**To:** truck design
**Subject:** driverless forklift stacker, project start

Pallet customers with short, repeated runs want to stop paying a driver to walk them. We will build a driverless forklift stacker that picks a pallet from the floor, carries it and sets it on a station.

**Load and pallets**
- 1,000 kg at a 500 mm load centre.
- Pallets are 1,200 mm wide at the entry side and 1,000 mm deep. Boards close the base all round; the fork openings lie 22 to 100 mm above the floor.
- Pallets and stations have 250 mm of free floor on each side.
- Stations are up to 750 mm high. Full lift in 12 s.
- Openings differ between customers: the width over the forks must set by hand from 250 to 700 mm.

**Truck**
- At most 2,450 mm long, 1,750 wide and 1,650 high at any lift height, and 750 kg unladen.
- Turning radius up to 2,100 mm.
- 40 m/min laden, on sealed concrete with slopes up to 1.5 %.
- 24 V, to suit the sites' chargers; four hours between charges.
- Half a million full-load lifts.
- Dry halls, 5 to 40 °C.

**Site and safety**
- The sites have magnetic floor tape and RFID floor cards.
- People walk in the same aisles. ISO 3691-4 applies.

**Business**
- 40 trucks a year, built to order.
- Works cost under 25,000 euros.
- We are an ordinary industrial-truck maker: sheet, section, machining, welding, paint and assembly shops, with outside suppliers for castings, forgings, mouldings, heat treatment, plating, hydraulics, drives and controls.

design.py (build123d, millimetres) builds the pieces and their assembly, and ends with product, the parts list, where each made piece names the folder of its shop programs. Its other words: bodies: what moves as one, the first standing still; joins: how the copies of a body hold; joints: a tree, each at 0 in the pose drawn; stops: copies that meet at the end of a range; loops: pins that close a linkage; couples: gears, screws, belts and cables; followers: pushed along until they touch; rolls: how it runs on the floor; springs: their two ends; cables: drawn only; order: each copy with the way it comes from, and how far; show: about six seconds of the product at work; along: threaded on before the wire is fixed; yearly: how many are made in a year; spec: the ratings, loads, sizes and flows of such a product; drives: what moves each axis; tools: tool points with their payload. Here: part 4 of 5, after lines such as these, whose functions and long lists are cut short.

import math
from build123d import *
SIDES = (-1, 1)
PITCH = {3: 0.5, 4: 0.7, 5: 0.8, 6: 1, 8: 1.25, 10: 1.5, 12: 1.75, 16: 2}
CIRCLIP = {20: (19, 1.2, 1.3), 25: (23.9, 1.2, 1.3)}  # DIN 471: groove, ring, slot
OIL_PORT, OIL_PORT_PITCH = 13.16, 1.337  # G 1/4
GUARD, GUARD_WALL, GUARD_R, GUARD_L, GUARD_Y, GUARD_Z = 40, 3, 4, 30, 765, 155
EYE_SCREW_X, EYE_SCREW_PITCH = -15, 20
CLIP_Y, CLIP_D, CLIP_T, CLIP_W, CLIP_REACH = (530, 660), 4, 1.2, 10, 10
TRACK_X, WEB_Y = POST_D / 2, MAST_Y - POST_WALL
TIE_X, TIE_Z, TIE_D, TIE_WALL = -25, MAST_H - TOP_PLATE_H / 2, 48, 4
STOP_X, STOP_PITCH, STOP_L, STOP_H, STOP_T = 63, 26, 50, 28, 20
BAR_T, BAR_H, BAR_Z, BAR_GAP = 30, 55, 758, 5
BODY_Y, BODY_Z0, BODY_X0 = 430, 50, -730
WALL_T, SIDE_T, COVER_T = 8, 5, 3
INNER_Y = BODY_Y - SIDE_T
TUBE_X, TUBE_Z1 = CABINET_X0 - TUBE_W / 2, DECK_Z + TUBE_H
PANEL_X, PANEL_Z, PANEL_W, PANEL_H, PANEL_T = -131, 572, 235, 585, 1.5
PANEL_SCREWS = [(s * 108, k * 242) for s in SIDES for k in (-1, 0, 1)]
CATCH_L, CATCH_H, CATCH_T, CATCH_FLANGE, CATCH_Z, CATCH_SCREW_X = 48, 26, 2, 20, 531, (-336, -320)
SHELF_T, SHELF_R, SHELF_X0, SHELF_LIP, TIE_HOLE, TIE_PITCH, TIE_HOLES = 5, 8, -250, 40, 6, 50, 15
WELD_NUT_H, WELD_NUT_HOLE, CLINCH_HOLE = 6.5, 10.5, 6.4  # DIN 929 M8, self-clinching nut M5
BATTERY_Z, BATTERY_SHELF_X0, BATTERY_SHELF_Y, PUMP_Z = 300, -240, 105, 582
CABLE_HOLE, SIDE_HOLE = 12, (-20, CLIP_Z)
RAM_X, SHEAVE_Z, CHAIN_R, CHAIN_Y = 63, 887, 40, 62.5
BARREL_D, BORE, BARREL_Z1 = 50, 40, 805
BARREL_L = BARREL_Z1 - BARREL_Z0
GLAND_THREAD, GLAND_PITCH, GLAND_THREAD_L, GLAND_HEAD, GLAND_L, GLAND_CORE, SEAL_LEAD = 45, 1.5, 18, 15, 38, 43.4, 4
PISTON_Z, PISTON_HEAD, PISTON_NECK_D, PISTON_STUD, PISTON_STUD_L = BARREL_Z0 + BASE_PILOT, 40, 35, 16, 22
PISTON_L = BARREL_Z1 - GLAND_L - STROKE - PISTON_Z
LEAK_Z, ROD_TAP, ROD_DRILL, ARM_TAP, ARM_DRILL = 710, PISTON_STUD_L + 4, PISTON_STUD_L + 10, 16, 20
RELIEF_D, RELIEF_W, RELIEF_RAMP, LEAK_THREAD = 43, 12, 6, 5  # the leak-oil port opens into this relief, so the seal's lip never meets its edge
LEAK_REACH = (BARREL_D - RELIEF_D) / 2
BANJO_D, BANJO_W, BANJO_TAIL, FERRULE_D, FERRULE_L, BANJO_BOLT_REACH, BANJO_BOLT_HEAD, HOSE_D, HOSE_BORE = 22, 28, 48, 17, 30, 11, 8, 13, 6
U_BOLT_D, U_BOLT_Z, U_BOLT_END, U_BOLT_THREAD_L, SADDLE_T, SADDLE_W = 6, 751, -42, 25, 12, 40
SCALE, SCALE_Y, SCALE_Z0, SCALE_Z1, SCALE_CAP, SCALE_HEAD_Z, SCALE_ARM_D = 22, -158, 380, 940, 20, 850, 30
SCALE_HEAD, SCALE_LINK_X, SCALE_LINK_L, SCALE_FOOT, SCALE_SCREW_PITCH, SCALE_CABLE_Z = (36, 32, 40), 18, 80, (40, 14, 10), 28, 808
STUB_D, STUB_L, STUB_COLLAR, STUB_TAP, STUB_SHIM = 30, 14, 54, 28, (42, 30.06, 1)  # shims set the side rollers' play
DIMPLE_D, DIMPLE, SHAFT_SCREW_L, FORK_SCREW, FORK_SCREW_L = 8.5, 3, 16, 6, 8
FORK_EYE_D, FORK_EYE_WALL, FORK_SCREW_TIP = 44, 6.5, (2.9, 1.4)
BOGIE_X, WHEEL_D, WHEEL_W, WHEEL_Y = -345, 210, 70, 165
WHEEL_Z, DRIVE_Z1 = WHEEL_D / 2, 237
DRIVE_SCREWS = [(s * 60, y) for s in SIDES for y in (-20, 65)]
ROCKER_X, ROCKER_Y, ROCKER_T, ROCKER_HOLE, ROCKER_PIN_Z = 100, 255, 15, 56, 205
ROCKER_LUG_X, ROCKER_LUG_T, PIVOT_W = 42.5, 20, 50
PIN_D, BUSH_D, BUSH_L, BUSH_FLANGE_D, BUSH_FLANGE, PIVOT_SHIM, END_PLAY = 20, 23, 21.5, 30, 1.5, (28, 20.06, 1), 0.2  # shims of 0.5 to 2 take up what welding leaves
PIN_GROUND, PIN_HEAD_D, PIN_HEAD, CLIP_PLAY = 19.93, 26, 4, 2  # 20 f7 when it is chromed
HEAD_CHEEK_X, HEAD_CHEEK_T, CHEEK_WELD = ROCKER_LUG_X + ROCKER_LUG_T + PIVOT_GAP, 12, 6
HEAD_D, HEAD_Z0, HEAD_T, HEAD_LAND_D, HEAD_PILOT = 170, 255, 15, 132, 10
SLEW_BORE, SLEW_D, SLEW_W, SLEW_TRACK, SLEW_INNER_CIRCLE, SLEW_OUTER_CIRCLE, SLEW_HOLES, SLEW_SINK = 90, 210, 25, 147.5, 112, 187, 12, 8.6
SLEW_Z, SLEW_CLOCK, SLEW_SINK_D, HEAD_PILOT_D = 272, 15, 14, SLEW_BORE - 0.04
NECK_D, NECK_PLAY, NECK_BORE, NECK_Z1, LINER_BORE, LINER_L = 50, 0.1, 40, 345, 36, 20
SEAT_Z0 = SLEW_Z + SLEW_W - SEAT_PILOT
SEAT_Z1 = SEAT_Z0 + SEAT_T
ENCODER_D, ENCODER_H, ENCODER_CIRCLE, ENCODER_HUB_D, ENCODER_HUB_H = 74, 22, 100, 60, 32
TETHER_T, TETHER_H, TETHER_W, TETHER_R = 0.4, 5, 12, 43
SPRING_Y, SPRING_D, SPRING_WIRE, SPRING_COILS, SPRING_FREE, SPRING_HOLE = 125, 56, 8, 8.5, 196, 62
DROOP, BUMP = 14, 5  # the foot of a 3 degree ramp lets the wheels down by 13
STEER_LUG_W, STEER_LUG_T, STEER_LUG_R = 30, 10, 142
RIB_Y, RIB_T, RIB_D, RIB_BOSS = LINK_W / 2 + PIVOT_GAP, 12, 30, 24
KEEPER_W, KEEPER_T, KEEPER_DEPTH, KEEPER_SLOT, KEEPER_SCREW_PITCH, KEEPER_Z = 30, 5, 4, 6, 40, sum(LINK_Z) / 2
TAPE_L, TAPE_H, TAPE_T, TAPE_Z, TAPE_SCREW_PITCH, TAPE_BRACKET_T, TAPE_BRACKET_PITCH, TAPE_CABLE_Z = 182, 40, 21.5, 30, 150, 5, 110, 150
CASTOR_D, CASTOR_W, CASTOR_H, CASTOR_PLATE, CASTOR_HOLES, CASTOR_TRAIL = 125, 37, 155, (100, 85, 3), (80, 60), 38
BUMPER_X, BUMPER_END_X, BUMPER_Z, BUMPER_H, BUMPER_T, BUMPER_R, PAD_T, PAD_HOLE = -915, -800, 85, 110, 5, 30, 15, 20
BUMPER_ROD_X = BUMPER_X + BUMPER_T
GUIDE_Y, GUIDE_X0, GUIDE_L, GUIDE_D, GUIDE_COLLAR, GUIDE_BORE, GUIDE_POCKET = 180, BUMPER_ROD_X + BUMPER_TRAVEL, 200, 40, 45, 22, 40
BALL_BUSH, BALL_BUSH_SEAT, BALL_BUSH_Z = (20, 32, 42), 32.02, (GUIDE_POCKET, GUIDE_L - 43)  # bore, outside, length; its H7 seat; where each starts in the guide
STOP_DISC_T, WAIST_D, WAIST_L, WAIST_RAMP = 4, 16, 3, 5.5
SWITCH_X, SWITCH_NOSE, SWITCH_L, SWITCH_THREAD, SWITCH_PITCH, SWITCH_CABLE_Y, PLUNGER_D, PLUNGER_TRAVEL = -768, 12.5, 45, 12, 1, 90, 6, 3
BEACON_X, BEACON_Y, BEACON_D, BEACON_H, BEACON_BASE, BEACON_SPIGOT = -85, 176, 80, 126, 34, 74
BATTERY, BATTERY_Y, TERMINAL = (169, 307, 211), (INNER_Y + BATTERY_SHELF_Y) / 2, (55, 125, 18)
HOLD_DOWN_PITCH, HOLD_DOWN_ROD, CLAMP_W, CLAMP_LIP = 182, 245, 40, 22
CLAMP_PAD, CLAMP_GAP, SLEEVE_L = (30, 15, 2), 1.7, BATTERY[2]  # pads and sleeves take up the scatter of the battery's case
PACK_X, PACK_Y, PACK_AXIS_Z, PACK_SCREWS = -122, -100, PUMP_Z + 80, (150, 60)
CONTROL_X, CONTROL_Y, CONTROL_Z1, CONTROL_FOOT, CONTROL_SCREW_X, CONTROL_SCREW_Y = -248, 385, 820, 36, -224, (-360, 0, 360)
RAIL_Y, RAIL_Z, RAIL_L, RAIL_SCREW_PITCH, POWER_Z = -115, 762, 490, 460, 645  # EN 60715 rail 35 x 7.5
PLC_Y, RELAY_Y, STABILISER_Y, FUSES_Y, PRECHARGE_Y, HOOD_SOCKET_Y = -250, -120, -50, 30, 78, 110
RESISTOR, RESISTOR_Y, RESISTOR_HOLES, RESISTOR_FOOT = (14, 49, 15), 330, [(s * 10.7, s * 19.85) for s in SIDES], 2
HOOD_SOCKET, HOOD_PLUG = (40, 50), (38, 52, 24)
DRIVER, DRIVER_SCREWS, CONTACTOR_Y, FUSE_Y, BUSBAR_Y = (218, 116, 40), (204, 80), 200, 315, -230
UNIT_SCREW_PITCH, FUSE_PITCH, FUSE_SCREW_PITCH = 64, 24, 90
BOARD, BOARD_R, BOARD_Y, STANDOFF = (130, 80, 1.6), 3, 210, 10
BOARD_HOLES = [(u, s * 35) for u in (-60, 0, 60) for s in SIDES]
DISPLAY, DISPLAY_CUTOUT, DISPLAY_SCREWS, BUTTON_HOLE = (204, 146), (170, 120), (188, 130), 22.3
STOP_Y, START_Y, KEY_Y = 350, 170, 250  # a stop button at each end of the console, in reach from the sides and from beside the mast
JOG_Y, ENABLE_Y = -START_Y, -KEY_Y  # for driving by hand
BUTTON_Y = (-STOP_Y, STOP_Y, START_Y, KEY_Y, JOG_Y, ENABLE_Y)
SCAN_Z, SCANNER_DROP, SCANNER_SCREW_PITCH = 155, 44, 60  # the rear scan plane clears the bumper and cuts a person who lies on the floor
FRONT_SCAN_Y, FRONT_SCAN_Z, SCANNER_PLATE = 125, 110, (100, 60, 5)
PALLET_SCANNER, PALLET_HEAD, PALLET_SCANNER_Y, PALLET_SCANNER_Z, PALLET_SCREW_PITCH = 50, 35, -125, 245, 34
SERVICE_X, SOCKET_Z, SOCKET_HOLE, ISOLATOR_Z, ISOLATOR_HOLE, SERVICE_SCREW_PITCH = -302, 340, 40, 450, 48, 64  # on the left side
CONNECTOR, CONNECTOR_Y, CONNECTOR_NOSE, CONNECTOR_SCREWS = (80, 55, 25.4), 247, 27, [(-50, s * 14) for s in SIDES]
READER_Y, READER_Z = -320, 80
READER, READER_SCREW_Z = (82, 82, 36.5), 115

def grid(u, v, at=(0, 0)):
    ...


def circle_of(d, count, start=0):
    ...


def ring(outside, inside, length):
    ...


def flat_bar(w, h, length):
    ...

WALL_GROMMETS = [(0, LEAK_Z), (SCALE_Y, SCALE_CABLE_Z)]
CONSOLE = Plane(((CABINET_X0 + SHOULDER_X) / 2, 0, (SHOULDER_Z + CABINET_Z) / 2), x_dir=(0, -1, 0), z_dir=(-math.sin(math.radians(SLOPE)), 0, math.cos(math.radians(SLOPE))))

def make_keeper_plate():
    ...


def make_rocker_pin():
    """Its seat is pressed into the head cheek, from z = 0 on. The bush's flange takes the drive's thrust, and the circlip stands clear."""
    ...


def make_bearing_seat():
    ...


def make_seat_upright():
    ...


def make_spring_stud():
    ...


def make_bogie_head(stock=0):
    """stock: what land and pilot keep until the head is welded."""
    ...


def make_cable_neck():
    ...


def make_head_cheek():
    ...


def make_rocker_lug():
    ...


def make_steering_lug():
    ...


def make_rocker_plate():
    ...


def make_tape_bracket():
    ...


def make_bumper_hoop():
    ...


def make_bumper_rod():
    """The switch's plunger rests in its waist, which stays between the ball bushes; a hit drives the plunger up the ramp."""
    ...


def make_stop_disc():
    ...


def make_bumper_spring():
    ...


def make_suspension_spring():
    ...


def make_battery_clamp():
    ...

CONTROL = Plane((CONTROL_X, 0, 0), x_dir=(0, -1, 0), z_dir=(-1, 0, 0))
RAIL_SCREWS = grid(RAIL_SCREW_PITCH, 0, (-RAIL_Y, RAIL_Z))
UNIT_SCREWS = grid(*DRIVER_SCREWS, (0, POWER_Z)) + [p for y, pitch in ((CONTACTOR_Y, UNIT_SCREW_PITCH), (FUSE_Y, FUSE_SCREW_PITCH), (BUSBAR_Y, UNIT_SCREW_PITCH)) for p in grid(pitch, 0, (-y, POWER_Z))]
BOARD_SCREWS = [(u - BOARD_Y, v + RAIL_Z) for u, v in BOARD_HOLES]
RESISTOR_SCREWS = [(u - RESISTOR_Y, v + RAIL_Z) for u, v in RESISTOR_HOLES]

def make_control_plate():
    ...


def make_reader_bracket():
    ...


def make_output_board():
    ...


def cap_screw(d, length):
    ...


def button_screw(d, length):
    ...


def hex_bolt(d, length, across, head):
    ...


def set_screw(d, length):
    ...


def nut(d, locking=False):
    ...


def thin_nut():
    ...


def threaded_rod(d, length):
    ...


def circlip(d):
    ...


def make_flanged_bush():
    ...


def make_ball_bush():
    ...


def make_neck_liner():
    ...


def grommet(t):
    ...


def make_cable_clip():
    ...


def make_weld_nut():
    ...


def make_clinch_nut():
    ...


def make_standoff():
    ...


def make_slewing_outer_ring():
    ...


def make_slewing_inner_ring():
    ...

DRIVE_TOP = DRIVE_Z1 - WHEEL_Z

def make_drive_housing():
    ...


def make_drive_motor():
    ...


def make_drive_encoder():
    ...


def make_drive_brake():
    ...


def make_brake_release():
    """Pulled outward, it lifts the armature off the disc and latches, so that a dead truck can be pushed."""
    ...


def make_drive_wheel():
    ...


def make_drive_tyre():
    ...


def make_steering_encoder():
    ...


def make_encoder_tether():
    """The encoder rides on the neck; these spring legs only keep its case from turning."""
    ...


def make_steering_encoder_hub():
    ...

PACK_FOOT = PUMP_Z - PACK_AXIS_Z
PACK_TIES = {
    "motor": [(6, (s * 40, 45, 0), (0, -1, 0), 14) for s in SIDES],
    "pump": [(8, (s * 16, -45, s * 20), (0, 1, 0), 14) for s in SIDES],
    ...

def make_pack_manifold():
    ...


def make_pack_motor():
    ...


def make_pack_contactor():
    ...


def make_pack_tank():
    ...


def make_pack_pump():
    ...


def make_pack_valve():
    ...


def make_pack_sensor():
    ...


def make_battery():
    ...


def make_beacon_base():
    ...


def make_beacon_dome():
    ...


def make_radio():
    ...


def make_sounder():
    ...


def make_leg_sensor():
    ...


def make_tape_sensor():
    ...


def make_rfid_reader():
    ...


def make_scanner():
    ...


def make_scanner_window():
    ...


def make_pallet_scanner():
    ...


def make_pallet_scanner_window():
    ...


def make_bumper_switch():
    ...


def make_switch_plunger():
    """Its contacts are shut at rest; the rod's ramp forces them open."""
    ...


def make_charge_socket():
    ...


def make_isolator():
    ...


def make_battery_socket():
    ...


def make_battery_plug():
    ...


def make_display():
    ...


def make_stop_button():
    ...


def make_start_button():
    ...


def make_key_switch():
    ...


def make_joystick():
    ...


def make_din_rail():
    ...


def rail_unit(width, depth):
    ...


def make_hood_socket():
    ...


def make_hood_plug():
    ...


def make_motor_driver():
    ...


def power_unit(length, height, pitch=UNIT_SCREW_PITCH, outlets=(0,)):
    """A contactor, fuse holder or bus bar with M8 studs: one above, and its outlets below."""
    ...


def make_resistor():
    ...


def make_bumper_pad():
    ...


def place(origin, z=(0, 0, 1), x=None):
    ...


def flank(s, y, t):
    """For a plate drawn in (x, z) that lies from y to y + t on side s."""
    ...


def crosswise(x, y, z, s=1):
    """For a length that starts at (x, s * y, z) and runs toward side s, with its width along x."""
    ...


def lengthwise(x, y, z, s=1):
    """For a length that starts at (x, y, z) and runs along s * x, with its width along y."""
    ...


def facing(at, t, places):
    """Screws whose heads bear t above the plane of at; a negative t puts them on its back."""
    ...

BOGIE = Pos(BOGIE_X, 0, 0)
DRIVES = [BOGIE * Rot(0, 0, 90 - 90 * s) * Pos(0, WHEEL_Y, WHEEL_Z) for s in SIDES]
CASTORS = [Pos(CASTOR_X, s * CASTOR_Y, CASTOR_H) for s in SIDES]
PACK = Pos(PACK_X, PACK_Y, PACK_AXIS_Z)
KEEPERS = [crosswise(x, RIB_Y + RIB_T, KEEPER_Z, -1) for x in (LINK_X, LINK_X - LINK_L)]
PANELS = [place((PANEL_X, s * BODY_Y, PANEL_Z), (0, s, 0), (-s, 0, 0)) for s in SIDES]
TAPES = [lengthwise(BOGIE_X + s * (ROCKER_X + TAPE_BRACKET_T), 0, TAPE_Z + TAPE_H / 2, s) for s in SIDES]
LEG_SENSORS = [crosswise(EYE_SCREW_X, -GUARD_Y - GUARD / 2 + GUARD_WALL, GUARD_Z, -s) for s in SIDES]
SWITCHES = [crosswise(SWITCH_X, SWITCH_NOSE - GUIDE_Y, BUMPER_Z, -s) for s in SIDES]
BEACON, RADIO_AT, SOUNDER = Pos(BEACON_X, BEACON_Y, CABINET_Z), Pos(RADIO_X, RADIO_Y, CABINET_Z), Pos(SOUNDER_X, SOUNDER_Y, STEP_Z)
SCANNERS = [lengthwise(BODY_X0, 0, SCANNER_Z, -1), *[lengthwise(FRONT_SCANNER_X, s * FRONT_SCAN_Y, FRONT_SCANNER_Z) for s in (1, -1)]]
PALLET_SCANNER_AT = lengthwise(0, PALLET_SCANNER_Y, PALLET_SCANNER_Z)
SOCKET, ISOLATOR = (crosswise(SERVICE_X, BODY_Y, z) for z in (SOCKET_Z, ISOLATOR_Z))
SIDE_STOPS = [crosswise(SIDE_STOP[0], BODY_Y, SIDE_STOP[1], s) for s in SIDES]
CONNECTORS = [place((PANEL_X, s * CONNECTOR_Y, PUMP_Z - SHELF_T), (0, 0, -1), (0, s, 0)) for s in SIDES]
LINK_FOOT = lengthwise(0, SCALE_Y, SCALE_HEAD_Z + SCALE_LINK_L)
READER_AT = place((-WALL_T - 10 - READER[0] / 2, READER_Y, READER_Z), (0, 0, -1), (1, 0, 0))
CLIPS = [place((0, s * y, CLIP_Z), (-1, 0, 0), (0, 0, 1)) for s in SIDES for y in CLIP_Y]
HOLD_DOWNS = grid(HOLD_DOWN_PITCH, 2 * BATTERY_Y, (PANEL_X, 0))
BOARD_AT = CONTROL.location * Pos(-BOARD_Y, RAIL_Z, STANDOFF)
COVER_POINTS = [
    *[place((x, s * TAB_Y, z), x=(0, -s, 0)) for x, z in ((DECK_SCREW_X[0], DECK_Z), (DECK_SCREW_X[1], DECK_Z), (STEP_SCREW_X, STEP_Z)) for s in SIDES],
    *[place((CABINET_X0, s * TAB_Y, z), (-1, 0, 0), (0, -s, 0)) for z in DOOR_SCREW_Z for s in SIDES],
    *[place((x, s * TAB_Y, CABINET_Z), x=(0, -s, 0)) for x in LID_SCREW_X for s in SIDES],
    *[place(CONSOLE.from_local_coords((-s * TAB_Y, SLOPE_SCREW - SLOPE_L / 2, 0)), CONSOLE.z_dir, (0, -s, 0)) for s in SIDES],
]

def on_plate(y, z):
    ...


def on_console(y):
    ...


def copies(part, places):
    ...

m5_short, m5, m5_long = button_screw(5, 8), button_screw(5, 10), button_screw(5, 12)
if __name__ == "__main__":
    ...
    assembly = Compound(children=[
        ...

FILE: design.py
        *copies(make_keeper_plate(), KEEPERS),  # Keeper plate
        *copies(cap_screw(6, 16), [p for at in KEEPERS for p in facing(at, KEEPER_T, grid(0, KEEPER_SCREW_PITCH))]),  # Keeper screw
        BOGIE * Pos(0, 0, SEAT_Z0) * make_bearing_seat(),  # Bearing seat-1
        *copies(make_seat_upright(), [flank(s, RIB_Y, RIB_T) for s in SIDES]),  # Seat upright
        *copies(make_spring_stud(), [Pos(TUBE_X, s * SPRING_Y, SEAT_Z1) for s in SIDES]),  # Spring stud
        *copies(make_suspension_spring(), [Pos(TUBE_X, s * SPRING_Y, SEAT_Z1) for s in SIDES]),  # Suspension spring
        *copies(nut(12, True), [Pos(TUBE_X, s * SPRING_Y, TUBE_Z1 + DROOP) for s in SIDES]),  # Stud lock nut
        BOGIE * Pos(0, 0, SLEW_Z) * make_slewing_outer_ring(),  # Slewing bearing outer ring-1
        BOGIE * Pos(0, 0, SLEW_Z) * make_slewing_inner_ring(),  # Slewing bearing inner ring-1
        BOGIE * Pos(0, 0, SEAT_Z1 + TETHER_H) * make_steering_encoder(),  # Steering encoder-1
        BOGIE * Pos(0, 0, SEAT_Z1) * make_encoder_tether(),  # Encoder tether-1
        BOGIE * Pos(0, 0, SEAT_Z1 + 1) * make_steering_encoder_hub(),  # Steering encoder hub-1
        BOGIE * lengthwise((NECK_D - NECK_PLAY) / 2 + 5, 0, SEAT_Z1 + 1 + ENCODER_HUB_H - 3) * set_screw(3, 5),  # Encoder set screw-1
        BOGIE * Pos(0, 0, HEAD_Z0) * make_bogie_head(),  # Bogie head-1
        BOGIE * Pos(0, 0, HEAD_Z0) * make_cable_neck(),  # Cable neck-1
        BOGIE * Pos(0, 0, NECK_Z1) * make_neck_liner(),  # Neck liner-1
        BOGIE * Pos(0, 0, HEAD_Z0 + HEAD_T - STEER_LUG_T) * make_steering_lug(),  # Steering lug-1
        *copies(make_head_cheek(), [lengthwise(BOGIE_X + s * HEAD_CHEEK_X, 0, ROCKER_PIN_Z, s) for s in SIDES]),  # Head cheek
        *copies(make_rocker_pin(), [lengthwise(BOGIE_X + s * (HEAD_CHEEK_X + HEAD_CHEEK_T), 0, ROCKER_PIN_Z, -s) for s in SIDES]),  # Rocker pin
        *copies(circlip(PIN_D), [lengthwise(BOGIE_X + s * (ROCKER_LUG_X - CLIP_PLAY), 0, ROCKER_PIN_Z, -s) for s in SIDES]),  # Rocker circlip
        BOGIE * Pos(0, 0, DRIVE_Z1) * make_rocker_plate(),  # Rocker plate-1
        *copies(make_rocker_lug(), [lengthwise(BOGIE_X + s * ROCKER_LUG_X, 0, ROCKER_PIN_Z, s) for s in SIDES]),  # Rocker lug
        *copies(make_flanged_bush(), [lengthwise(BOGIE_X + s * (ROCKER_LUG_X + ROCKER_LUG_T), 0, ROCKER_PIN_Z, s) for s in SIDES]),  # Rocker bush
        *copies(ring(*PIVOT_SHIM), [lengthwise(BOGIE_X + s * HEAD_CHEEK_X, 0, ROCKER_PIN_Z, -s) for s in SIDES]),  # Rocker shim
        *copies(make_drive_housing(), DRIVES),  # Drive gear housing
        *copies(make_drive_motor(), DRIVES),  # Drive motor
        *copies(make_drive_encoder(), DRIVES),  # Drive encoder
        *copies(make_drive_brake(), DRIVES),  # Drive brake
        *copies(make_brake_release(), DRIVES),  # Brake release lever
        *copies(make_drive_wheel(), [at * crosswise(0, 0, 0) for at in DRIVES]),  # Drive wheel
        *copies(make_drive_tyre(), [at * crosswise(0, 0, 0) for at in DRIVES]),  # Drive tyre
        *copies(make_tape_bracket(), [lengthwise(BOGIE_X + s * ROCKER_X, 0, 0, s) for s in SIDES]),  # Tape bracket
        *copies(make_tape_sensor(), TAPES),  # Tape sensor

        Pos(0, 0, BUMPER_Z) * make_bumper_hoop(),  # Bumper hoop-1
        Pos(0, 0, BUMPER_Z) * make_bumper_pad(),  # Bumper pad-1
        *copies(make_bumper_rod(), [lengthwise(BUMPER_ROD_X, s * GUIDE_Y, BUMPER_Z) for s in SIDES]),  # Bumper rod
        *copies(make_ball_bush(), [lengthwise(GUIDE_X0 + z, s * GUIDE_Y, BUMPER_Z) for z in BALL_BUSH_Z for s in SIDES]),  # Linear ball bush
        *copies(make_bumper_spring(), [lengthwise(BUMPER_ROD_X, s * GUIDE_Y, BUMPER_Z) for s in SIDES]),  # Bumper spring
        *copies(make_stop_disc(), [lengthwise(GUIDE_X0 + GUIDE_L, s * GUIDE_Y, BUMPER_Z) for s in SIDES]),  # Stop disc
        *copies(button_screw(10, 20), [lengthwise(x, s * GUIDE_Y, BUMPER_Z, way) for x, way in ((BUMPER_X, -1), (GUIDE_X0 + GUIDE_L + STOP_DISC_T, 1)) for s in SIDES]),  # Bumper screw
        *copies(make_bumper_switch(), SWITCHES),  # Bumper switch
        *copies(make_switch_plunger(), SWITCHES),  # Switch plunger
        *copies(thin_nut(), [at * Pos(0, 0, GUIDE_COLLAR / 2 - SWITCH_NOSE) for at in SWITCHES]),  # Switch nut

        *copies(make_battery(), [Pos(PANEL_X, s * BATTERY_Y, BATTERY_Z) for s in SIDES]),  # Battery
        *copies(make_battery_socket(), CONNECTORS),  # Battery socket
        *copies(make_battery_plug(), CONNECTORS),  # Battery plug
        ISOLATOR * make_isolator(),  # Battery isolator-1
        *copies(make_battery_clamp(), [Pos(PANEL_X, s * BATTERY_Y, BATTERY_Z + BATTERY[2]) for s in SIDES]),  # Battery clamp
        *copies(flat_bar(*CLAMP_PAD), [crosswise(PANEL_X, -e * s * BATTERY_Y - BATTERY[1] / 2 - CLAMP_GAP, BATTERY_Z + BATTERY[2] - CLAMP_LIP + CLAMP_PAD[1] / 2, -e) for s in SIDES for e in SIDES]),  # Clamp pad
        *copies(ring(HOLD_DOWN_PITCH - BATTERY[0], 8, SLEEVE_L), [Pos(x, y, BATTERY_Z) for x, y in HOLD_DOWNS]),  # Rod sleeve
        *copies(threaded_rod(8, HOLD_DOWN_ROD), [Pos(x, y, BATTERY_Z - 14 + HOLD_DOWN_ROD) for x, y in HOLD_DOWNS]),  # Hold-down rod
        *copies(nut(8, True), [Pos(x, y, BATTERY_Z + BATTERY[2] + COVER_T) for x, y in HOLD_DOWNS]),  # Hold-down nut
        PACK * make_pack_manifold(),  # Pump manifold-1
        PACK * make_pack_motor(),  # Pump motor-1
        PACK * make_pack_contactor(),  # Pump contactor-1
        PACK * make_pack_tank(),  # Oil tank-1
        PACK * make_pack_pump(),  # Gear pump-1
        PACK * make_pack_valve(),  # Lowering valve-1
        PACK * make_pack_sensor(),  # Pressure sensor-1
        Pos() * make_control_plate(),  # Control plate-1
        on_plate(RAIL_Y, RAIL_Z) * make_din_rail(),  # DIN rail-1
        on_plate(PLC_Y, RAIL_Z) * rail_unit(150, 80),  # PLC-1
        on_plate(RELAY_Y, RAIL_Z) * rail_unit(67.5, 85),  # Safety relay-1
        on_plate(STABILISER_Y, RAIL_Z) * rail_unit(55, 75),  # Voltage stabiliser-1
        on_plate(FUSES_Y, RAIL_Z) * rail_unit(70, 65),  # Fuse terminals-1
        on_plate(PRECHARGE_Y, RAIL_Z) * rail_unit(22.5, 70),  # Pre-charge relay-1
        on_plate(RESISTOR_Y, RAIL_Z) * make_resistor(),  # Pre-charge resistor-1
        on_plate(HOOD_SOCKET_Y, RAIL_Z) * make_hood_socket(),  # Hood socket-1
        on_plate(HOOD_SOCKET_Y, RAIL_Z) * Pos(0, 0, HOOD_SOCKET[1]) * make_hood_plug(),  # Hood plug-1
        on_plate(0, POWER_Z) * make_motor_driver(),  # Motor driver-1
        on_plate(CONTACTOR_Y, POWER_Z) * power_unit(70, 62),  # Main contactor-1
        on_plate(FUSE_Y, POWER_Z) * power_unit(90, 30, FUSE_SCREW_PITCH, (-FUSE_PITCH, 0, FUSE_PITCH)),  # Main fuse-1
        on_plate(BUSBAR_Y, POWER_Z) * power_unit(90, 24),  # Minus bus bar-1
        BOARD_AT * make_output_board(),  # Output board-1
        *copies(make_standoff(), facing(CONTROL.location, 0, BOARD_SCREWS)),  # Standoff
        on_console(0) * make_display(),  # Display-1
        *copies(make_stop_button(), [on_console(s * STOP_Y) for s in SIDES] + SIDE_STOPS),  # Emergency stop button
        on_console(START_Y) * make_start_button(),  # Start button-1
        on_console(KEY_Y) * make_key_switch(),  # Key switch-1
        on_console(ENABLE_Y) * make_start_button(),  # Enabling button-1
        on_console(JOG_Y) * make_joystick(),  # Joystick-1
        *copies(ring(29, 22, 6), [on_console(y) * Pos(0, 0, -COVER_T - 6) for y in BUTTON_Y] + [at * Pos(0, 0, -SIDE_T - 6) for at in SIDE_STOPS]),  # Button nut
        BEACON * make_beacon_base(),  # Beacon base-1
        BEACON * make_beacon_dome(),  # Beacon dome-1
        RADIO_AT * make_radio(),  # Radio-1
        SOUNDER * make_sounder(),  # Sounder-1
        *copies(make_scanner(), SCANNERS),  # Safety scanner
        *copies(make_scanner_window(), SCANNERS),  # Scanner window
        PALLET_SCANNER_AT * make_pallet_scanner(),  # Pallet scanner-1
        PALLET_SCANNER_AT * make_pallet_scanner_window(),  # Pallet scanner window-1
        SOCKET * make_charge_socket(),  # Charge socket-1
        Pos(0, READER_Y, 0) * make_reader_bracket(),  # Reader bracket-1
        READER_AT * make_rfid_reader(),  # RFID reader-1
        *copies(make_leg_sensor(), LEG_SENSORS),  # Leg sensor
        *copies(grommet(SIDE_T), [crosswise(SIDE_HOLE[0], INNER_Y, SIDE_HOLE[1], s) for s in SIDES]),  # Side grommet
        *copies(grommet(WALL_T), [lengthwise(-WALL_T, y, z) for y, z in WALL_GROMMETS]),  # Wall grommet
        *copies(grommet(SIDE_T), [lengthwise(BODY_X0 + SIDE_T, s * SWITCH_CABLE_Y, BUMPER_Z, -1) for s in SIDES]),  # Rear grommet
        *copies(grommet(TAPE_BRACKET_T), [lengthwise(BOGIE_X + s * ROCKER_X, 0, TAPE_CABLE_Z, s) for s in SIDES]),  # Bracket grommet
        *copies(make_cable_clip(), CLIPS),  # Cable clip
        *copies(button_screw(4, 10), [at * Pos(CLIP_REACH, 0, 2 * CLIP_T) for at in CLIPS]),  # Clip screw
        *copies(make_weld_nut(), [place((x, y, z - SHELF_T), (0, 0, -1)) for z, nuts in ((BATTERY_Z, HOLD_DOWNS), (PUMP_Z, grid(*PACK_SCREWS, (PACK_X, PACK_Y)))) for x, y in nuts]),  # Weld nut
        *copies(make_clinch_nut(), facing(CONTROL.location, -COVER_T, RAIL_SCREWS + UNIT_SCREWS)),  # Clinch nut

        *copies(m5, COVER_POINTS),  # Cover screw
        *copies(m5_short, [p for at in PANELS for p in facing(at, PANEL_T, PANEL_SCREWS)]),  # Panel screw
        *copies(m5_short, [crosswise(x, BODY_Y + CATCH_T, CATCH_Z, s) for s in SIDES for x in CATCH_SCREW_X]),  # Catch screw
        *copies(m5, facing(CONTROL.location, 1, RAIL_SCREWS) + facing(CONTROL.location, 4, UNIT_SCREWS)),  # Unit screw
        *copies(m5_short, [Pos(CONTROL_SCREW_X, y, PUMP_Z + COVER_T) for y in CONTROL_SCREW_Y]),  # Control plate screw
        *copies(m5, facing(CONSOLE.location, -COVER_T, grid(*DISPLAY_SCREWS)) + facing(BEACON, -COVER_T, grid(56, 0)) + facing(RADIO_AT, -COVER_T, grid(56, 0))),  # Hood unit screw
        *copies(m5, facing(SOUNDER, -COVER_T, grid(60, 0))),  # Sounder screw
        *copies(m5_long, [p for at, t in zip(SCANNERS, (SIDE_T, SCANNER_PLATE[2], SCANNER_PLATE[2])) for p in facing(at, -t, grid(SCANNER_SCREW_PITCH, 0))]),  # Scanner screw
        *copies(m5, [p for at in (SOCKET, ISOLATOR) for p in facing(at, 4, grid(SERVICE_SCREW_PITCH, 0))]),  # Socket screw
        *copies(button_screw(5, 30), [p for at in CONNECTORS for p in facing(at, CONNECTOR[2], CONNECTOR_SCREWS)]),  # Connector screw
        *copies(button_screw(5, 16), facing(LINK_FOOT, -WALL_T, grid(SCALE_SCREW_PITCH, 0))),  # Encoder head screw
        *copies(button_screw(5, 16), facing(PALLET_SCANNER_AT, -WALL_T, grid(0, PALLET_SCREW_PITCH))),  # Pallet scanner screw
        *copies(m5, facing(READER_AT, -COVER_T, grid(0, 60))),  # Reader screw
        *copies(m5_short, [lengthwise(-WALL_T - COVER_T, READER_Y + s * 25, READER_SCREW_Z, -1) for s in SIDES]),  # Reader bracket screw
        *copies(m5_long, [p for at in TAPES for p in facing(at, -TAPE_BRACKET_T, grid(TAPE_SCREW_PITCH, 0))]),  # Tape sensor screw
        *copies(m5_long, [p for at in TAPES for p in facing(at, 0, grid(TAPE_BRACKET_PITCH, 0, (0, DRIVE_Z1 + ROCKER_T / 2 - TAPE_Z - TAPE_H / 2)))]),  # Tape bracket screw
        *copies(m5, facing(BOGIE, SEAT_Z1 + TETHER_T, circle_of(ENCODER_CIRCLE, 3))),  # Steering encoder screw
        *copies(cap_screw(3, 6), facing(BOARD_AT, BOARD[2], BOARD_HOLES)),  # Board screw
        *copies(cap_screw(3, 6), facing(CONTROL.location, RESISTOR_FOOT, RESISTOR_SCREWS)),  # Resistor screw
        *copies(button_screw(3, 8), [p for at in LEG_SENSORS for p in facing(at, -GUARD_WALL, grid(0, EYE_SCREW_PITCH))]),  # Leg sensor screw
        *copies(cap_screw(8, 30), facing(BOGIE, SLEW_Z + SLEW_W - SLEW_SINK, circle_of(SLEW_INNER_CIRCLE, SLEW_HOLES, SLEW_CLOCK))),  # Inner ring screw
        *copies(cap_screw(8, 25), [BOGIE * place((x, y, SLEW_Z + SLEW_SINK), (0, 0, -1)) for x, y in circle_of(SLEW_OUTER_CIRCLE, SLEW_HOLES, SLEW_CLOCK)]),  # Outer ring screw
        *copies(cap_screw(10, 30), [p for at in DRIVES for p in facing(at, DRIVE_TOP + ROCKER_T, DRIVE_SCREWS)]),  # Drive screw
        *copies(cap_screw(10, 35), [crosswise(STOP_X + e * STOP_PITCH / 2, STOP_T - WEB_Y, TIE_Z, -s) for s in SIDES for e in SIDES]),  # Top stop screw
        *copies(hex_bolt(8, 16, 13, 5.3), [p for at in CASTORS for p in facing(at, -CASTOR_PLATE[2], grid(*CASTOR_HOLES))]),  # Castor bolt
        *copies(hex_bolt(8, 20, 13, 5.3), facing(PACK * Pos(0, 0, PACK_FOOT), 8, grid(*PACK_SCREWS))),  # Pack bolt
        *copies(nut(U_BOLT_D, True), [lengthwise(-BAR_T, s * (BARREL_D + U_BOLT_D) / 2, U_BOLT_Z, -1) for s in SIDES]),  # U-bolt nut
        crosswise(RAM_X, SCALE / 2 - SCALE_Y, SHEAVE_Z, -1) * cap_screw(6, 100),  # Scale screw-1
    ])


# Names

def both(name):
    return [f"{name}-1", f"{name}-2"]


def numbers(name, *which):
    """Copies 1 to n, or the ones listed."""
    return [f"{name}-{k}" for k in (range(1, which[0] + 1) if len(which) == 1 else which)]


def one(*names):
    return [f"{name}-1" for name in names]


def copy(k, *names):
    return [f"{name}-{k}" for name in names]


# Pieces

ORANGE, BLACK, ZINC = "#e8701c paint", "#1e1f21 paint", "zinc steel"
S235, S355, DC01, C45, ALLOY, STAINLESS = "mild steel S235", "structural steel S355", "steel DC01", "steel C45", "alloy steel 42CrMo4", "stainless steel 304"


def made(material, finish, *names, **more):
    return {name: {"folder": name.lower().replace(" ", "_").replace("-", "_"), "material": material, "finish": finish, **more} for name in names}


def standard(size, *names, **more):
    return {name: {"bought": size, **more} for name in names}


def unit(title, *parts):
    """The parts of a bought unit: (name, material, finish, grams, threads)."""
    return {p[0]: {"bought": title, "material": p[1], "finish": p[2], "grams": p[3], **({"threads": p[4]} if len(p) > 4 else {})} for p in parts}


def thread(d, start, end, male=False, pitch=None):
    return [{"male": male, "d": d, "pitch": pitch or PITCH[d], "from": list(start), "to": list(end)}]


def tapped(places, d=5, depth=10):
    return [t for x, y in places for t in thread(d, (x, y, 0), (x, y, depth))]


def tie_threads(male, *names):
    return [t for name in names for d, at, way, depth in PACK_TIES[name] for t in thread(d, at, [p + depth * w for p, w in zip(at, way)], male)]


def springy(pieces):
    return {name: {**piece, "flexible": True} for name, piece in pieces.items()}


def shaft_circlip(d, grams, *names):
    groove, t, slot = CIRCLIP[d]
    return springy(unit(f"shaft circlip DIN 471 {d} x {t}, groove {groove} x {slot}", *[(name, "spring steel", "blackened steel", grams) for name in names]))


PANEL_THREAD = thread(22, (0, 0, -13), (0, 0, -0.5), True, 1.5)
STEERING_ENCODER = "hollow-shaft absolute safety encoder with spring tether, bore 50, 24 V 1 W, CAN"
PIECES = {
    **made(S355, ORANGE, "Cross tube", "Leg", "Root plate", "Right tip cheek", "Left tip cheek", "Upright beam", "Right mast post", "Left mast post", "Anchor bar", "Anchor lug", "Cylinder foot", "Spring tube", "Link rib",
           "Gusset", "Front wall", "Right side plate", "Left side plate", "Pump shelf", "Battery shelf"),
    **made(S235, ORANGE, "Tip nose", "Beam cap", "Stiffener block", "Sensor guard", "Top plate", "Top tie", "Top stop", "Mast bracket", "Bracket cap", "Cylinder saddle",
           "Rear wall", "Step cheek", "Cover tab", "Castor seat", "Scanner plate", "Bumper guide", "Deck cover", "Rear door", "Door grip", "Hood"),
    **made(S355, "#d9502a paint", "Bumper hoop"),
    **made(DC01, "#26282b paint", "Louvred panel"),
    **made(STAINLESS, "stainless steel", "Door catch", "Tape bracket", "Reader bracket"),
    **made(S355, BLACK, "Lower bar", "Upper bar", "Carriage side", "Middle ear", "Carriage cheek", "Carriage stay", "Carriage lug", "Cylinder base"),
    **made(S355, BLACK, "Cylinder barrel", threads=thread(GLAND_THREAD, (0, 0, BARREL_L - GLAND_THREAD_L - 1), (0, 0, BARREL_L), False, GLAND_PITCH)),
    # Gland and piston are screwed in with thread lock
    **made(C45, "blackened steel", "Cylinder gland", threads=thread(GLAND_THREAD, (0, 0, -GLAND_THREAD_L), (0, 0, -3), True, GLAND_PITCH)),
    **made(C45, "steel", "Piston", threads=thread(PISTON_STUD, (0, 0, PISTON_L + 4), (0, 0, PISTON_L + PISTON_STUD_L), True)),
    **made(C45, "chrome", "Piston rod", threads=thread(PISTON_STUD, (0, 0, 0), (0, 0, ROD_TAP))),
    **made(C45, "chrome", "Bumper rod"),
    **made(ALLOY, "#303134 paint", "Fork"),
    **made(S355, "#303134 paint", "Fork eye"),
    **made(ALLOY, "chrome", "Fork shaft", "Link pin"),
    **made(ALLOY, ZINC, "Crosshead", "Sheave", "Chain anchor", "Load axle", "Rocker pin", "U-bolt"),
    **made(S235, ZINC, "Battery clamp", "Keeper plate", "Stop disc"),
    **made(S235, "blackened steel", "Scale arm"),
    **made(S355, "blackened steel", "Stub cap"),
    **made(S355, "dark grey paint", "Suspension link", "Bearing seat", "Seat upright", "Spring stud", "Bogie head", "Cable neck", "Steering lug", "Head cheek", "Rocker plate", "Rocker lug"),
    **made("spring steel", "blue paint", "Suspension spring"),
    **made("spring steel", "blackened steel", "Bumper spring"),
    **made("galvanised steel DX51D", ZINC, "Control plate"),
    **made("FR4", "green", "Output board"),

    **standard("ISO7380 M5x8, nylon patch", "Panel screw", "Catch screw", "Control plate screw", "Reader bracket screw", finish=ZINC),
    **standard("ISO7380 M5x10, nylon patch", "Cover screw", "Unit screw", "Hood unit screw", "Sounder screw", "Socket screw", "Reader screw", "Steering encoder screw"),
    **standard("ISO7380 M5x12, nylon patch", "Scanner screw", "Tape sensor screw", "Tape bracket screw"),
    **standard("ISO7380 M5x16, nylon patch", "Encoder head screw", "Pallet scanner screw"),
    **standard("ISO7380 M5x30, nylon patch", "Connector screw"),
    **standard("ISO7380 M10x20, thread lock", "Bumper screw"),
    **standard("ISO7380 M4x10, nylon patch", "Clip screw"),
    **standard("ISO7380 M3x8, nylon patch", "Leg sensor screw"),
    **standard("ISO4762 M3x6, nylon patch", "Board screw", "Resistor screw"),
    **standard("ISO4762 M6x16, thread lock", "Keeper screw"),
    **standard("ISO4762 M6x100, thread lock", "Scale screw"),
    **standard("ISO4762 M8x25, thread lock", "Outer ring screw"),
    **standard("ISO4762 M8x30, thread lock", "Inner ring screw"),
    **standard("ISO4762 M10x30, thread lock", "Drive screw"),
    **standard("ISO4762 M10x35, thread lock", "Top stop screw"),
    **standard("ISO4017 M8x16, thread lock", "Castor bolt"),
    **standard("ISO4017 M8x20, thread lock", "Pack bolt"),
    **standard("ISO4026 M8x10, thread lock", "Set screw"),
    **standard(f"ISO4026 M8x{SHAFT_SCREW_L}, thread lock", "Shaft screw"),
    **unit("set screw with brass tip M6 x 8, socket 3, nylon patch", ("Fork lock screw", "steel", "blackened steel", 1, thread(FORK_SCREW, (0, 0, 0), (0, 0, FORK_SCREW_TIP[1] - FORK_SCREW_L), True))),
    **standard("ISO4017 M12x35, thread lock", "Stub bolt", finish="blackened steel"),
    **standard(f"ROD M8x{HOLD_DOWN_ROD}, nylon patch", "Hold-down rod"),
    **unit("self-adhesive rubber pad 30 x 15 x 2", ("Clamp pad", "rubber", "black rubber", 1.1)),
    **unit(f"rubber sleeving 8 x 13, cut {SLEEVE_L} long", ("Rod sleeve", "rubber", "black rubber", 20)),

    **standard("CLINCH M5", "Clinch nut"),
    **unit("hexagon weld nut DIN 929 M8, plain", ("Weld nut", "steel", "steel", 6, thread(8, (0, 0, -0.9), (0, 0, WELD_NUT_H)))),
    **unit("nylon P-clip 4 mm, 10 wide, M4, black", ("Cable clip", "PA6", "black plastic", 0.55)),
    **standard("ISO4032 M12", "Anchor nut"),
    **standard("ISO4035 M12", "Anchor lock nut"),
    **standard("ISO4035 M12x1", "Switch nut"),
    **standard("ISO4026 M3x5, thread lock", "Encoder set screw"),
    **standard("ISO7040 M6", "U-bolt nut"),
    **standard("ISO7040 M8", "Hold-down nut"),
    **standard("ISO7040 M12", "Stud lock nut"),
    **standard("BEARING 6204", "Load bearing inner ring", "Load bearing outer ring"),
    **standard("BEARING 6205", "Sheave bearing inner ring", "Sheave bearing outer ring"),
    **unit("combined mast bearing 77.7 x 23 with side roller 26, stub 30 tapped M12, static 60 kN and 18 kN sideways",
           ("Roller stub", "steel", "ground steel", 640, thread(12, (0, 0, -STUB_L), (0, 0, STUB_TAP - STUB_L))), ("Mast roller", "bearing steel", "ground steel", 515), ("Side roller", "bearing steel", "ground steel", 52)),
    **unit("linear ball bush 20 x 32 x 42, standard, 882 N", ("Linear ball bush", "bearing steel", "ground steel", 87)),
    **shaft_circlip(20, 1.3, "Axle circlip", "Rocker circlip"),
    **shaft_circlip(25, 1.9, "Sheave circlip"),
    **unit("shim ring DIN 988 20 x 28 x 1.5", ("Load wheel shim", "steel", "steel", 3.5)),
    **unit("shim ring 20 x 28 x 1, steel, DIN 988", *[(name, "steel", "steel", 2.4) for name in ("Link shim", "Rocker shim")]),
    **unit("shim ring 30 x 42 x 1, steel, DIN 988", ("Stub shim", "steel", "steel", 5.3)),
    **unit("flanged composite bush 20 x 23 x 21.5, flange 30", *[(name, "mild steel strip with sintered bronze and PTFE lining", "tin-plated steel", 19.6) for name in ("Link bush", "Rocker bush")]),
    **unit("round spacer 12 x 6.4 x 20, steel", ("Scale spacer", "steel", ZINC, 12.7)),
    **unit("push-in nylon insulating bush for tube of bore 40", ("Neck liner", "PA6", "black plastic", 9)),
    **unit("hexagon standoff M3 x 10, male and female", ("Standoff", "brass", "brass", 2, thread(3, (0, 0, 0), (0, 0, -6), True) + thread(3, (0, 0, STANDOFF), (0, 0, STANDOFF - 7)))),
    **unit("pallet truck load wheel 80 x 62, polyurethane on steel, seats for 6204, 700 kg", ("Load wheel", "steel", "#a9a69c plastic", 900)),
    **unit("swivel castor, top plate 100 x 85, 125 x 37 polyurethane, 200 kg", ("Castor plate", ZINC, ZINC, 304), ("Castor fork", ZINC, ZINC, 430), ("Castor wheel", "polyurethane 93 shore a", "grey", 358)),
    **unit("wrapped bush 28 x 32 x 30", ("Rod guide bush", "bronze", "bronze", 48)),
    **unit("hydraulic rod wiper seal 28 x 36 x 6, press-in", ("Rod wiper", "rubber NBR", "black rubber", 3)),
    **standard("ORING 36x2", "Gland O-ring"),
    **unit("hydraulic piston seal 30 x 40 x 7, NBR u-cup, 250 bar", ("Piston seal", "rubber NBR", "black rubber", 4)),
    **springy(unit("piston guide band 37 x 40 x 9.7", ("Piston wear ring", "acetal (POM)", "grey plastic", 2.4))),
    **unit("banjo hose end G 1/4 with bonded seals and a hose-burst valve in its hollow bolt",
           ("Burst valve", "steel", ZINC, 50, thread(OIL_PORT, (0, 0, 0), (0, 0, -BANJO_BOLT_REACH), True, OIL_PORT_PITCH)), ("Banjo eye", "steel", ZINC, 100)),
    **springy(unit("cable tie 4.8 x 250, black", ("Hose tie", "PA6", "black plastic", 1.6))),
    **unit("hose union G 1/4 with captive face seal", ("Hose union", "steel", ZINC, 45, thread(OIL_PORT, (0, 0, 0), (0, 0, -11), True, OIL_PORT_PITCH))),
    **unit("rubber grommet, hole 12, bore 7, panel 5", *[(name, "rubber", "black rubber", 1.2) for name in ("Side grommet", "Rear grommet", "Bracket grommet")]),
    **unit("rubber grommet, hole 12, bore 7, panel 8", ("Wall grommet", "rubber", "black rubber", 1.4)),
    **unit("hose nipple M5, thread sealant", ("Leak-oil nipple", "brass", "brass", 5, thread(LEAK_THREAD, (0, 0, 0), (0, 0, -LEAK_REACH), True))),
    **unit("roller chain 12B-1, lift chain of 43 pitches, 28.9 kN", ("Lift chain", "steel", "blackened steel", 400)),
    **unit("roller chain connecting link 12B-1", ("Connecting link", "steel", "blackened steel", 25)),
    **unit("crossed roller slewing bearing 90 x 210 x 25, both rings counterbored, static 76.8 kN", ("Slewing bearing outer ring", "bearing steel", "ground steel", 3041),
           ("Slewing bearing inner ring", "bearing steel", "ground steel", 1780)),
    **unit("AGV wheel drive: geared motor 24 V 750 W, 66 N m at the wheel, ratio 24.68:1, brake 6 N m with latching hand release, encoder 1000 pulses, wheel 210 x 70",
           ("Drive gear housing", "cast iron", "black paint", 9500, [t for x, y in DRIVE_SCREWS for t in thread(10, (x, y, DRIVE_TOP), (x, y, WHEEL_D / 2 + 6))]),
           ("Drive motor", "steel", "black paint", 5500), ("Drive encoder", "aluminium", "aluminium", 200), ("Drive brake", "steel", ZINC, 1600), ("Brake release lever", "steel", ZINC, 110),
           ("Drive wheel", "cast iron", "dark grey paint", 4500), ("Drive tyre", "polyurethane 93 shore a", "#e8a020 plastic", 1000)),
    **unit(STEERING_ENCODER, ("Steering encoder", "aluminium", "black paint", 290), ("Steering encoder hub", "aluminium", "aluminium", 80, thread(3, (ENCODER_HUB_D / 2, 0, ENCODER_HUB_H - 3), (NECK_D / 2, 0, ENCODER_HUB_H - 3)))),
    **springy(unit(STEERING_ENCODER, ("Encoder tether", "stainless spring steel 301", "stainless steel", 6))),
    **unit("absolute magnetic linear safety encoder 500 mm with guided head and ball-jointed link, 24 V 1 W", ("Height scale", "aluminium", "aluminium", 480), ("Height scale cap", "ABS", "black plastic", 12),
           ("Height encoder head", "acetal (POM)", "black plastic", 60), ("Height encoder link", "steel", ZINC, 28), ("Height encoder foot", "aluminium", "black paint", 15, tapped(grid(SCALE_SCREW_PITCH, 0)))),
    **unit("hydraulic power pack 24 V 2.2 kW, 1.6 cm3, 4 l, relief valve 200 bar, pressure sensor 250 bar",
           ("Pump manifold", "aluminium", "aluminium", 3200, thread(OIL_PORT, (58, 0, 0), (44, 0, 0), False, OIL_PORT_PITCH) + tie_threads(False, "motor", "pump", "tank", "valve", "sensor")),
           ("Pump motor", "steel", "black paint", 8500, tie_threads(True, "motor") + tie_threads(False, "contactor")), ("Pump contactor", "PA6", "grey plastic", 450, tie_threads(True, "contactor")),
           ("Oil tank", "HDPE", "white plastic", 3400, tie_threads(True, "tank")), ("Gear pump", "aluminium", "aluminium", 900, tie_threads(True, "pump")),
           ("Lowering valve", "steel", "black plastic", 400, tie_threads(True, "valve")), ("Pressure sensor", "stainless steel 304", "stainless steel", 80, tie_threads(True, "sensor"))),
    **unit("lead-acid AGM battery 12 V 100 Ah", ("Battery", "ABS", "dark grey plastic", 29500)),
    **unit("two-channel motor driver 18 to 70 V, 50 A a channel and 100 A peak, two-channel safe torque off, separate logic supply, CAN", ("Motor driver", "aluminium", "black paint", 1100)),
    **unit("main contactor 24 V 200 A, with mirror contact", ("Main contactor", "PA6", "black plastic", 600)),
    **unit("relay 24 V 6 A with force-guided contacts, with DIN rail clip", ("Pre-charge relay", "PA6", "grey plastic", 110)),
    **unit("aluminium-housed resistor 10 ohm, 50 W", ("Pre-charge resistor", "aluminium", "aluminium", 30)),
    **unit("three-way holder with strip fuses 160 A, 80 A and 15 A", ("Main fuse", "PA6", "black plastic", 300)),
    **unit("battery isolator switch 48 V 275 A, lockable", ("Battery isolator", "PA6", "red plastic", 280)),
    **unit("keyed two-pole battery connector 175 A, socket and plug", ("Battery socket", "PC", "red plastic", 150), ("Battery plug", "PC", "red plastic", 150)),
    **unit("keyed 48-pole connector 24 V 6 A, latching plug and socket with DIN rail clip", ("Hood socket", "PA6", "grey plastic", 110), ("Hood plug", "PA6", "green plastic", 50)),
    **unit("insulated bus bar 250 A", ("Minus bus bar", "PA6", "blue plastic", 160)),
    **unit("DIN rail 35 x 7.5, EN 60715", ("DIN rail", "steel", ZINC, 150)),
    **unit("PLC 24 V 8 W, 32 I/O, CAN, with DIN rail clip", ("PLC", "ABS", "light grey plastic", 600)),
    **unit("configurable two-channel safety relay 24 V 8 W, 28 inputs, 6 safe outputs, speed monitor for two encoders, CAN, with DIN rail clip", ("Safety relay", "PA6", "yellow plastic", 420)),
    **unit("DC-DC converter 24 V to 24 V 100 W, with DIN rail clip", ("Voltage stabiliser", "PA6", "blue plastic", 320)),
    **unit("fuse terminal blocks, 6 ways, 10 A, with DIN rail clip", ("Fuse terminals", "PA6", "grey plastic", 150)),
    **unit("touch display 7 inch, 24 V 7 W", ("Display", "ABS", "black plastic", 600, tapped(grid(*DISPLAY_SCREWS)))),
    **unit("emergency stop button 22 mm, 40 mm head, twist release, 2 NC", ("Emergency stop button", "PA6", "red plastic", 56, PANEL_THREAD)),
    **unit("push button 22 mm, 1 NO", ("Start button", "PA6", "green plastic", 35, PANEL_THREAD)),
    **unit("key switch 22 mm, 3 positions, maintained, 3 NO", ("Key switch", "PA6", "chrome", 60, PANEL_THREAD)),
    **unit("enabling push button 22 mm, hold to run, 2 NO", ("Enabling button", "PA6", "black plastic", 40, PANEL_THREAD)),
    **unit("joystick switch 22 mm, 4 ways, spring return, 4 NO", ("Joystick", "PA6", "black plastic", 60, PANEL_THREAD)),
    **unit("panel nut M22 x 1.5", ("Button nut", "PA6", "grey plastic", 4, thread(22, (0, 0, 0), (0, 0, 6), False, 1.5))),
    **unit("flashing warning beacon 24 V 5 W, red", ("Beacon base", "ABS", "black plastic", 180, tapped(grid(56, 0)) + thread(BEACON_SPIGOT, (0, 0, BEACON_BASE), (0, 0, BEACON_BASE + 8), True, 2)),
           ("Beacon dome", "PC", "#e8203c plastic", 70, thread(BEACON_SPIGOT, (0, 0, BEACON_BASE), (0, 0, BEACON_BASE + 8), False, 2))),
    **unit("Wi-Fi client radio 24 V 4 W", ("Radio", "ABS", "black plastic", 160, tapped(grid(56, 0)))),
    **unit("voice and tone sounder 24 V 8 W", ("Sounder", "aluminium", "#7c8386 paint", 400, tapped(grid(60, 0)))),
    **unit("safety laser scanner 24 V 4 W, 3 m field", ("Safety scanner", "aluminium", "black paint", 560, tapped(grid(SCANNER_SCREW_PITCH, 0))), ("Scanner window", "PC", "black plastic", 110)),
    **unit("measuring laser scanner 24 V 4 W, 0.05 to 5 m, 270 degrees", ("Pallet scanner", "aluminium", "black paint", 110, tapped(grid(0, PALLET_SCREW_PITCH))),
           ("Pallet scanner window", "PC", "black plastic", 25)),
    **unit("charging socket 24 V 80 A, touch-proof, with pilot contact and spring lid", ("Charge socket", "PA6", "red plastic", 90)),
    **unit("magnetic tape sensor 24 V 2 W, CAN", ("Tape sensor", "aluminium", "blue paint", 200, tapped(grid(TAPE_SCREW_PITCH, 0)))),
    **unit("RFID reader ISO 15693, 24 V 2 W", ("RFID reader", "ABS", "black plastic", 250, tapped(grid(0, 60)))),
    **unit("photoelectric sensor 24 V 1 W", ("Leg sensor", "ABS", "black plastic", 15, tapped(grid(0, EYE_SCREW_PITCH), 3, 8))),
    **unit("ball plunger safety limit switch M12 x 1, 24 V, 2 NC, positive opening", ("Bumper switch", "brass", "chrome", 45, thread(SWITCH_THREAD, (0, 0, 0), (0, 0, SWITCH_L), True, SWITCH_PITCH)),
           ("Switch plunger", "bearing steel", "ground steel", 4)),
    **unit("self-adhesive foam bumper strip 110 x 15", ("Bumper pad", "foam", "white plastic", 115)),
}

# Bodies and what holds them together

DRIVE_CASE = ("Drive gear housing", "Drive motor", "Drive encoder", "Drive brake")
POWER_PACK = one("Pump manifold", "Pump motor", "Pump contactor", "Oil tank", "Gear pump", "Lowering valve", "Pressure sensor")
RAIL_UNITS = one("PLC", "Safety relay", "Voltage stabiliser", "Fuse terminals", "Pre-charge relay")
HANDS = ((1, "right"), (2, "left"))
SIDE_PLATES = {k: f"{hand.title()} side plate-1" for k, hand in HANDS}
BODIES = {
    "frame": one("Cross tube"),
    "ram": one("Piston rod", "Piston", "Piston seal", "Piston wear ring", "Crosshead", "Scale arm", "Scale spacer", "Height scale", "Height scale cap", "Scale screw", "Set screw")
    + numbers("Sheave bearing inner ring", 4) + both("Sheave circlip") + both("Lift chain"),
    "carriage": one("Lower bar", "Upper bar", "Middle ear", "Fork shaft", "Shaft screw") + [c for name in ("Carriage side", "Carriage cheek", "Carriage stay", "Carriage lug") for c in both(name)]
    + [c for name in ("Roller stub", "Stub shim", "Stub cap", "Stub bolt") for c in numbers(name, 4)]
    + numbers("Chain anchor", 3, 4) + numbers("Connecting link", 3, 4) + numbers("Anchor nut", 3, 4, 7, 8) + numbers("Anchor lock nut", 3, 4),
    **{f"{name.lower()} {k}": copy(k, name) for name in ("Mast roller", "Side roller") for k in range(1, 5)},
    "lower link": ["Suspension link-1"] + numbers("Link bush", 1, 2, 5, 6),
    "upper link": ["Suspension link-2"] + numbers("Link bush", 3, 4, 7, 8),
    "seat": one("Bearing seat", "Slewing bearing outer ring", "Steering encoder", "Encoder tether") + both("Seat upright") + both("Spring stud") + both("Stud lock nut") + numbers("Link pin", 3, 4)
    + numbers("Link shim", 5, 6, 7, 8) + ["Keeper plate-2"] + numbers("Keeper screw", 3, 4) + numbers("Outer ring screw", SLEW_HOLES) + numbers("Steering encoder screw", 3),
    "bogie": one("Bogie head", "Slewing bearing inner ring", "Cable neck", "Neck liner", "Steering lug", "Steering encoder hub", "Encoder set screw")
    + both("Head cheek") + both("Rocker pin") + both("Rocker shim") + both("Rocker circlip") + numbers("Inner ring screw", SLEW_HOLES),
    "rocker": one("Rocker plate") + [c for name in ("Rocker lug", "Rocker bush", "Tape bracket", "Bracket grommet", "Tape sensor", *DRIVE_CASE) for c in both(name)]
    + numbers("Drive screw", 8) + numbers("Tape sensor screw", 4) + numbers("Tape bracket screw", 4),
    "bumper": one("Bumper hoop", "Bumper pad") + both("Bumper rod") + both("Stop disc") + numbers("Bumper screw", 4),
}
for k, hand in HANDS:
    BODIES |= {
        f"{hand} fork": copy(k, "Fork", "Fork eye", "Fork lock screw"),
        f"{hand} sheave": [f"Sheave-{k}"] + numbers("Sheave bearing outer ring", 2 * k - 1, 2 * k),
        f"{hand} drive wheel": copy(k, "Drive wheel", "Drive tyre"),
        f"{hand} brake release": [f"Brake release lever-{k}"],
        f"{hand} load wheel": [f"Load wheel-{k}"] + numbers("Load bearing outer ring", 2 * k - 1, 2 * k),
        f"{hand} plunger": [f"Switch plunger-{k}"],
        f"{hand} castor fork": [f"Castor fork-{k}"],
        f"{hand} castor wheel": [f"Castor wheel-{k}"],
    }


def paired(how, *pairs):
    """Joins that both sides have; a name that ends in -1 is there only once."""
    return [[n if n.endswith("-1") else f"{n}-{k}" for n in pair] + [how] for pair in pairs for k in (1, 2)]


JOINS = [
    # MIG fillet welds. The cylinder's seam fills a V-groove down to its pilot, and is proved at 300 bar.
    # The toes at the legs' inner corners, at the root plates' ends and above the stiffener blocks are ground to a radius
    *paired("weld", ("Leg", "Cross tube-1"), ("Root plate", "Leg"), ("Root plate", "Cross tube-1"), ("Right tip cheek", "Leg"), ("Left tip cheek", "Leg"), ("Tip nose", "Right tip cheek"), ("Tip nose", "Left tip cheek"),
            ("Upright beam", "Cross tube-1"), ("Upright beam", "Leg"), ("Upright beam", "Front wall-1"), ("Beam cap", "Upright beam"), ("Gusset", "Upright beam"), ("Stiffener block", "Cross tube-1"), ("Stiffener block", "Upright beam"),
            ("Sensor guard", "Upright beam"), ("Top plate", "Top tie-1"), ("Bracket cap", "Mast bracket"), ("Mast bracket", "Front wall-1"), ("Anchor lug", "Anchor bar-1"),
            ("Step cheek", "Spring tube-1"), ("Battery shelf", "Front wall-1"), ("Link rib", "Front wall-1"), ("Link rib", "Pump shelf-1"), ("Castor seat", "Rear wall-1"),
            ("Bumper guide", "Rear wall-1"), ("Door grip", "Rear door-1"),
            ("Carriage side", "Lower bar-1"), ("Carriage side", "Upper bar-1"), ("Carriage cheek", "Lower bar-1"), ("Carriage cheek", "Upper bar-1"), ("Carriage stay", "Carriage cheek"),
            ("Carriage stay", "Carriage side"), ("Carriage lug", "Lower bar-1"), ("Fork eye", "Fork"),
            ("Seat upright", "Bearing seat-1"), ("Spring stud", "Bearing seat-1"), ("Head cheek", "Bogie head-1"), ("Rocker lug", "Rocker plate-1")),
    *[[f"{hand.title()} mast post-1", other, "weld"] for k, hand in HANDS for other in one("Cross tube", "Anchor bar", "Front wall") + copy(k, "Upright beam", "Gusset", "Top plate", "Mast bracket")],
    *[[SIDE_PLATES[k], other, "weld"] for k, _ in HANDS for other in one("Front wall", "Rear wall", "Spring tube", "Pump shelf") + copy(k, "Root plate", "Upright beam", "Step cheek", "Battery shelf", "Castor seat")],
    *[[f"Scanner plate-{k}", f"Link rib-{3 - k}", "weld"] for k in (1, 2)],
    *[one(*pair) + ["weld"] for pair in (("Front wall", "Cross tube"), ("Pump shelf", "Front wall"), ("Cylinder foot", "Cross tube"), ("Cylinder saddle", "Anchor bar"), ("Cylinder base", "Cylinder barrel"),
                                         ("Middle ear", "Upper bar"), ("Steering lug", "Bogie head"), ("Cable neck", "Bogie head"))],
    *[[f"Weld nut-{k}", f"Battery shelf-{2 - k % 2}" if k <= len(HOLD_DOWNS) else "Pump shelf-1", "weld"] for k in range(1, 9)],
    *[[name, "Control plate-1", "press"] for name in numbers("Clinch nut", len(RAIL_SCREWS + UNIT_SCREWS))],
    *[[f"Cover tab-{k}", f"Step cheek-{2 - k % 2}" if k in (5, 6) else SIDE_PLATES[2 - k % 2], "weld"] for k in range(1, len(COVER_POINTS) + 1)],
    *[join + ["press"] for k in range(1, 5) for join in ([f"Load bearing outer ring-{k}", f"Load wheel-{(k + 1) // 2}"], [f"Sheave bearing outer ring-{k}", f"Sheave-{(k + 1) // 2}"])],
    *[[bush, BODIES[link][0], "press"] for link in ("lower link", "upper link") for bush in BODIES[link][1:]],
    *paired("press", ("Rocker bush", "Rocker lug"), ("Rocker pin", "Head cheek")),
    *[one(*pair) + ["press"] for pair in (("Rod guide bush", "Cylinder gland"), ("Rod wiper", "Cylinder gland"), ("Neck liner", "Cable neck"))],
    *paired("snap", ("Rocker circlip", "Rocker pin"), ("Sheave circlip", "Crosshead-1")),
    *[[f"Axle circlip-{k}", f"Load axle-{(k + 1) // 2}", "snap"] for k in range(1, 5)],
    *[one(name, "Piston") + ["snap"] for name in ("Piston seal", "Piston wear ring")],
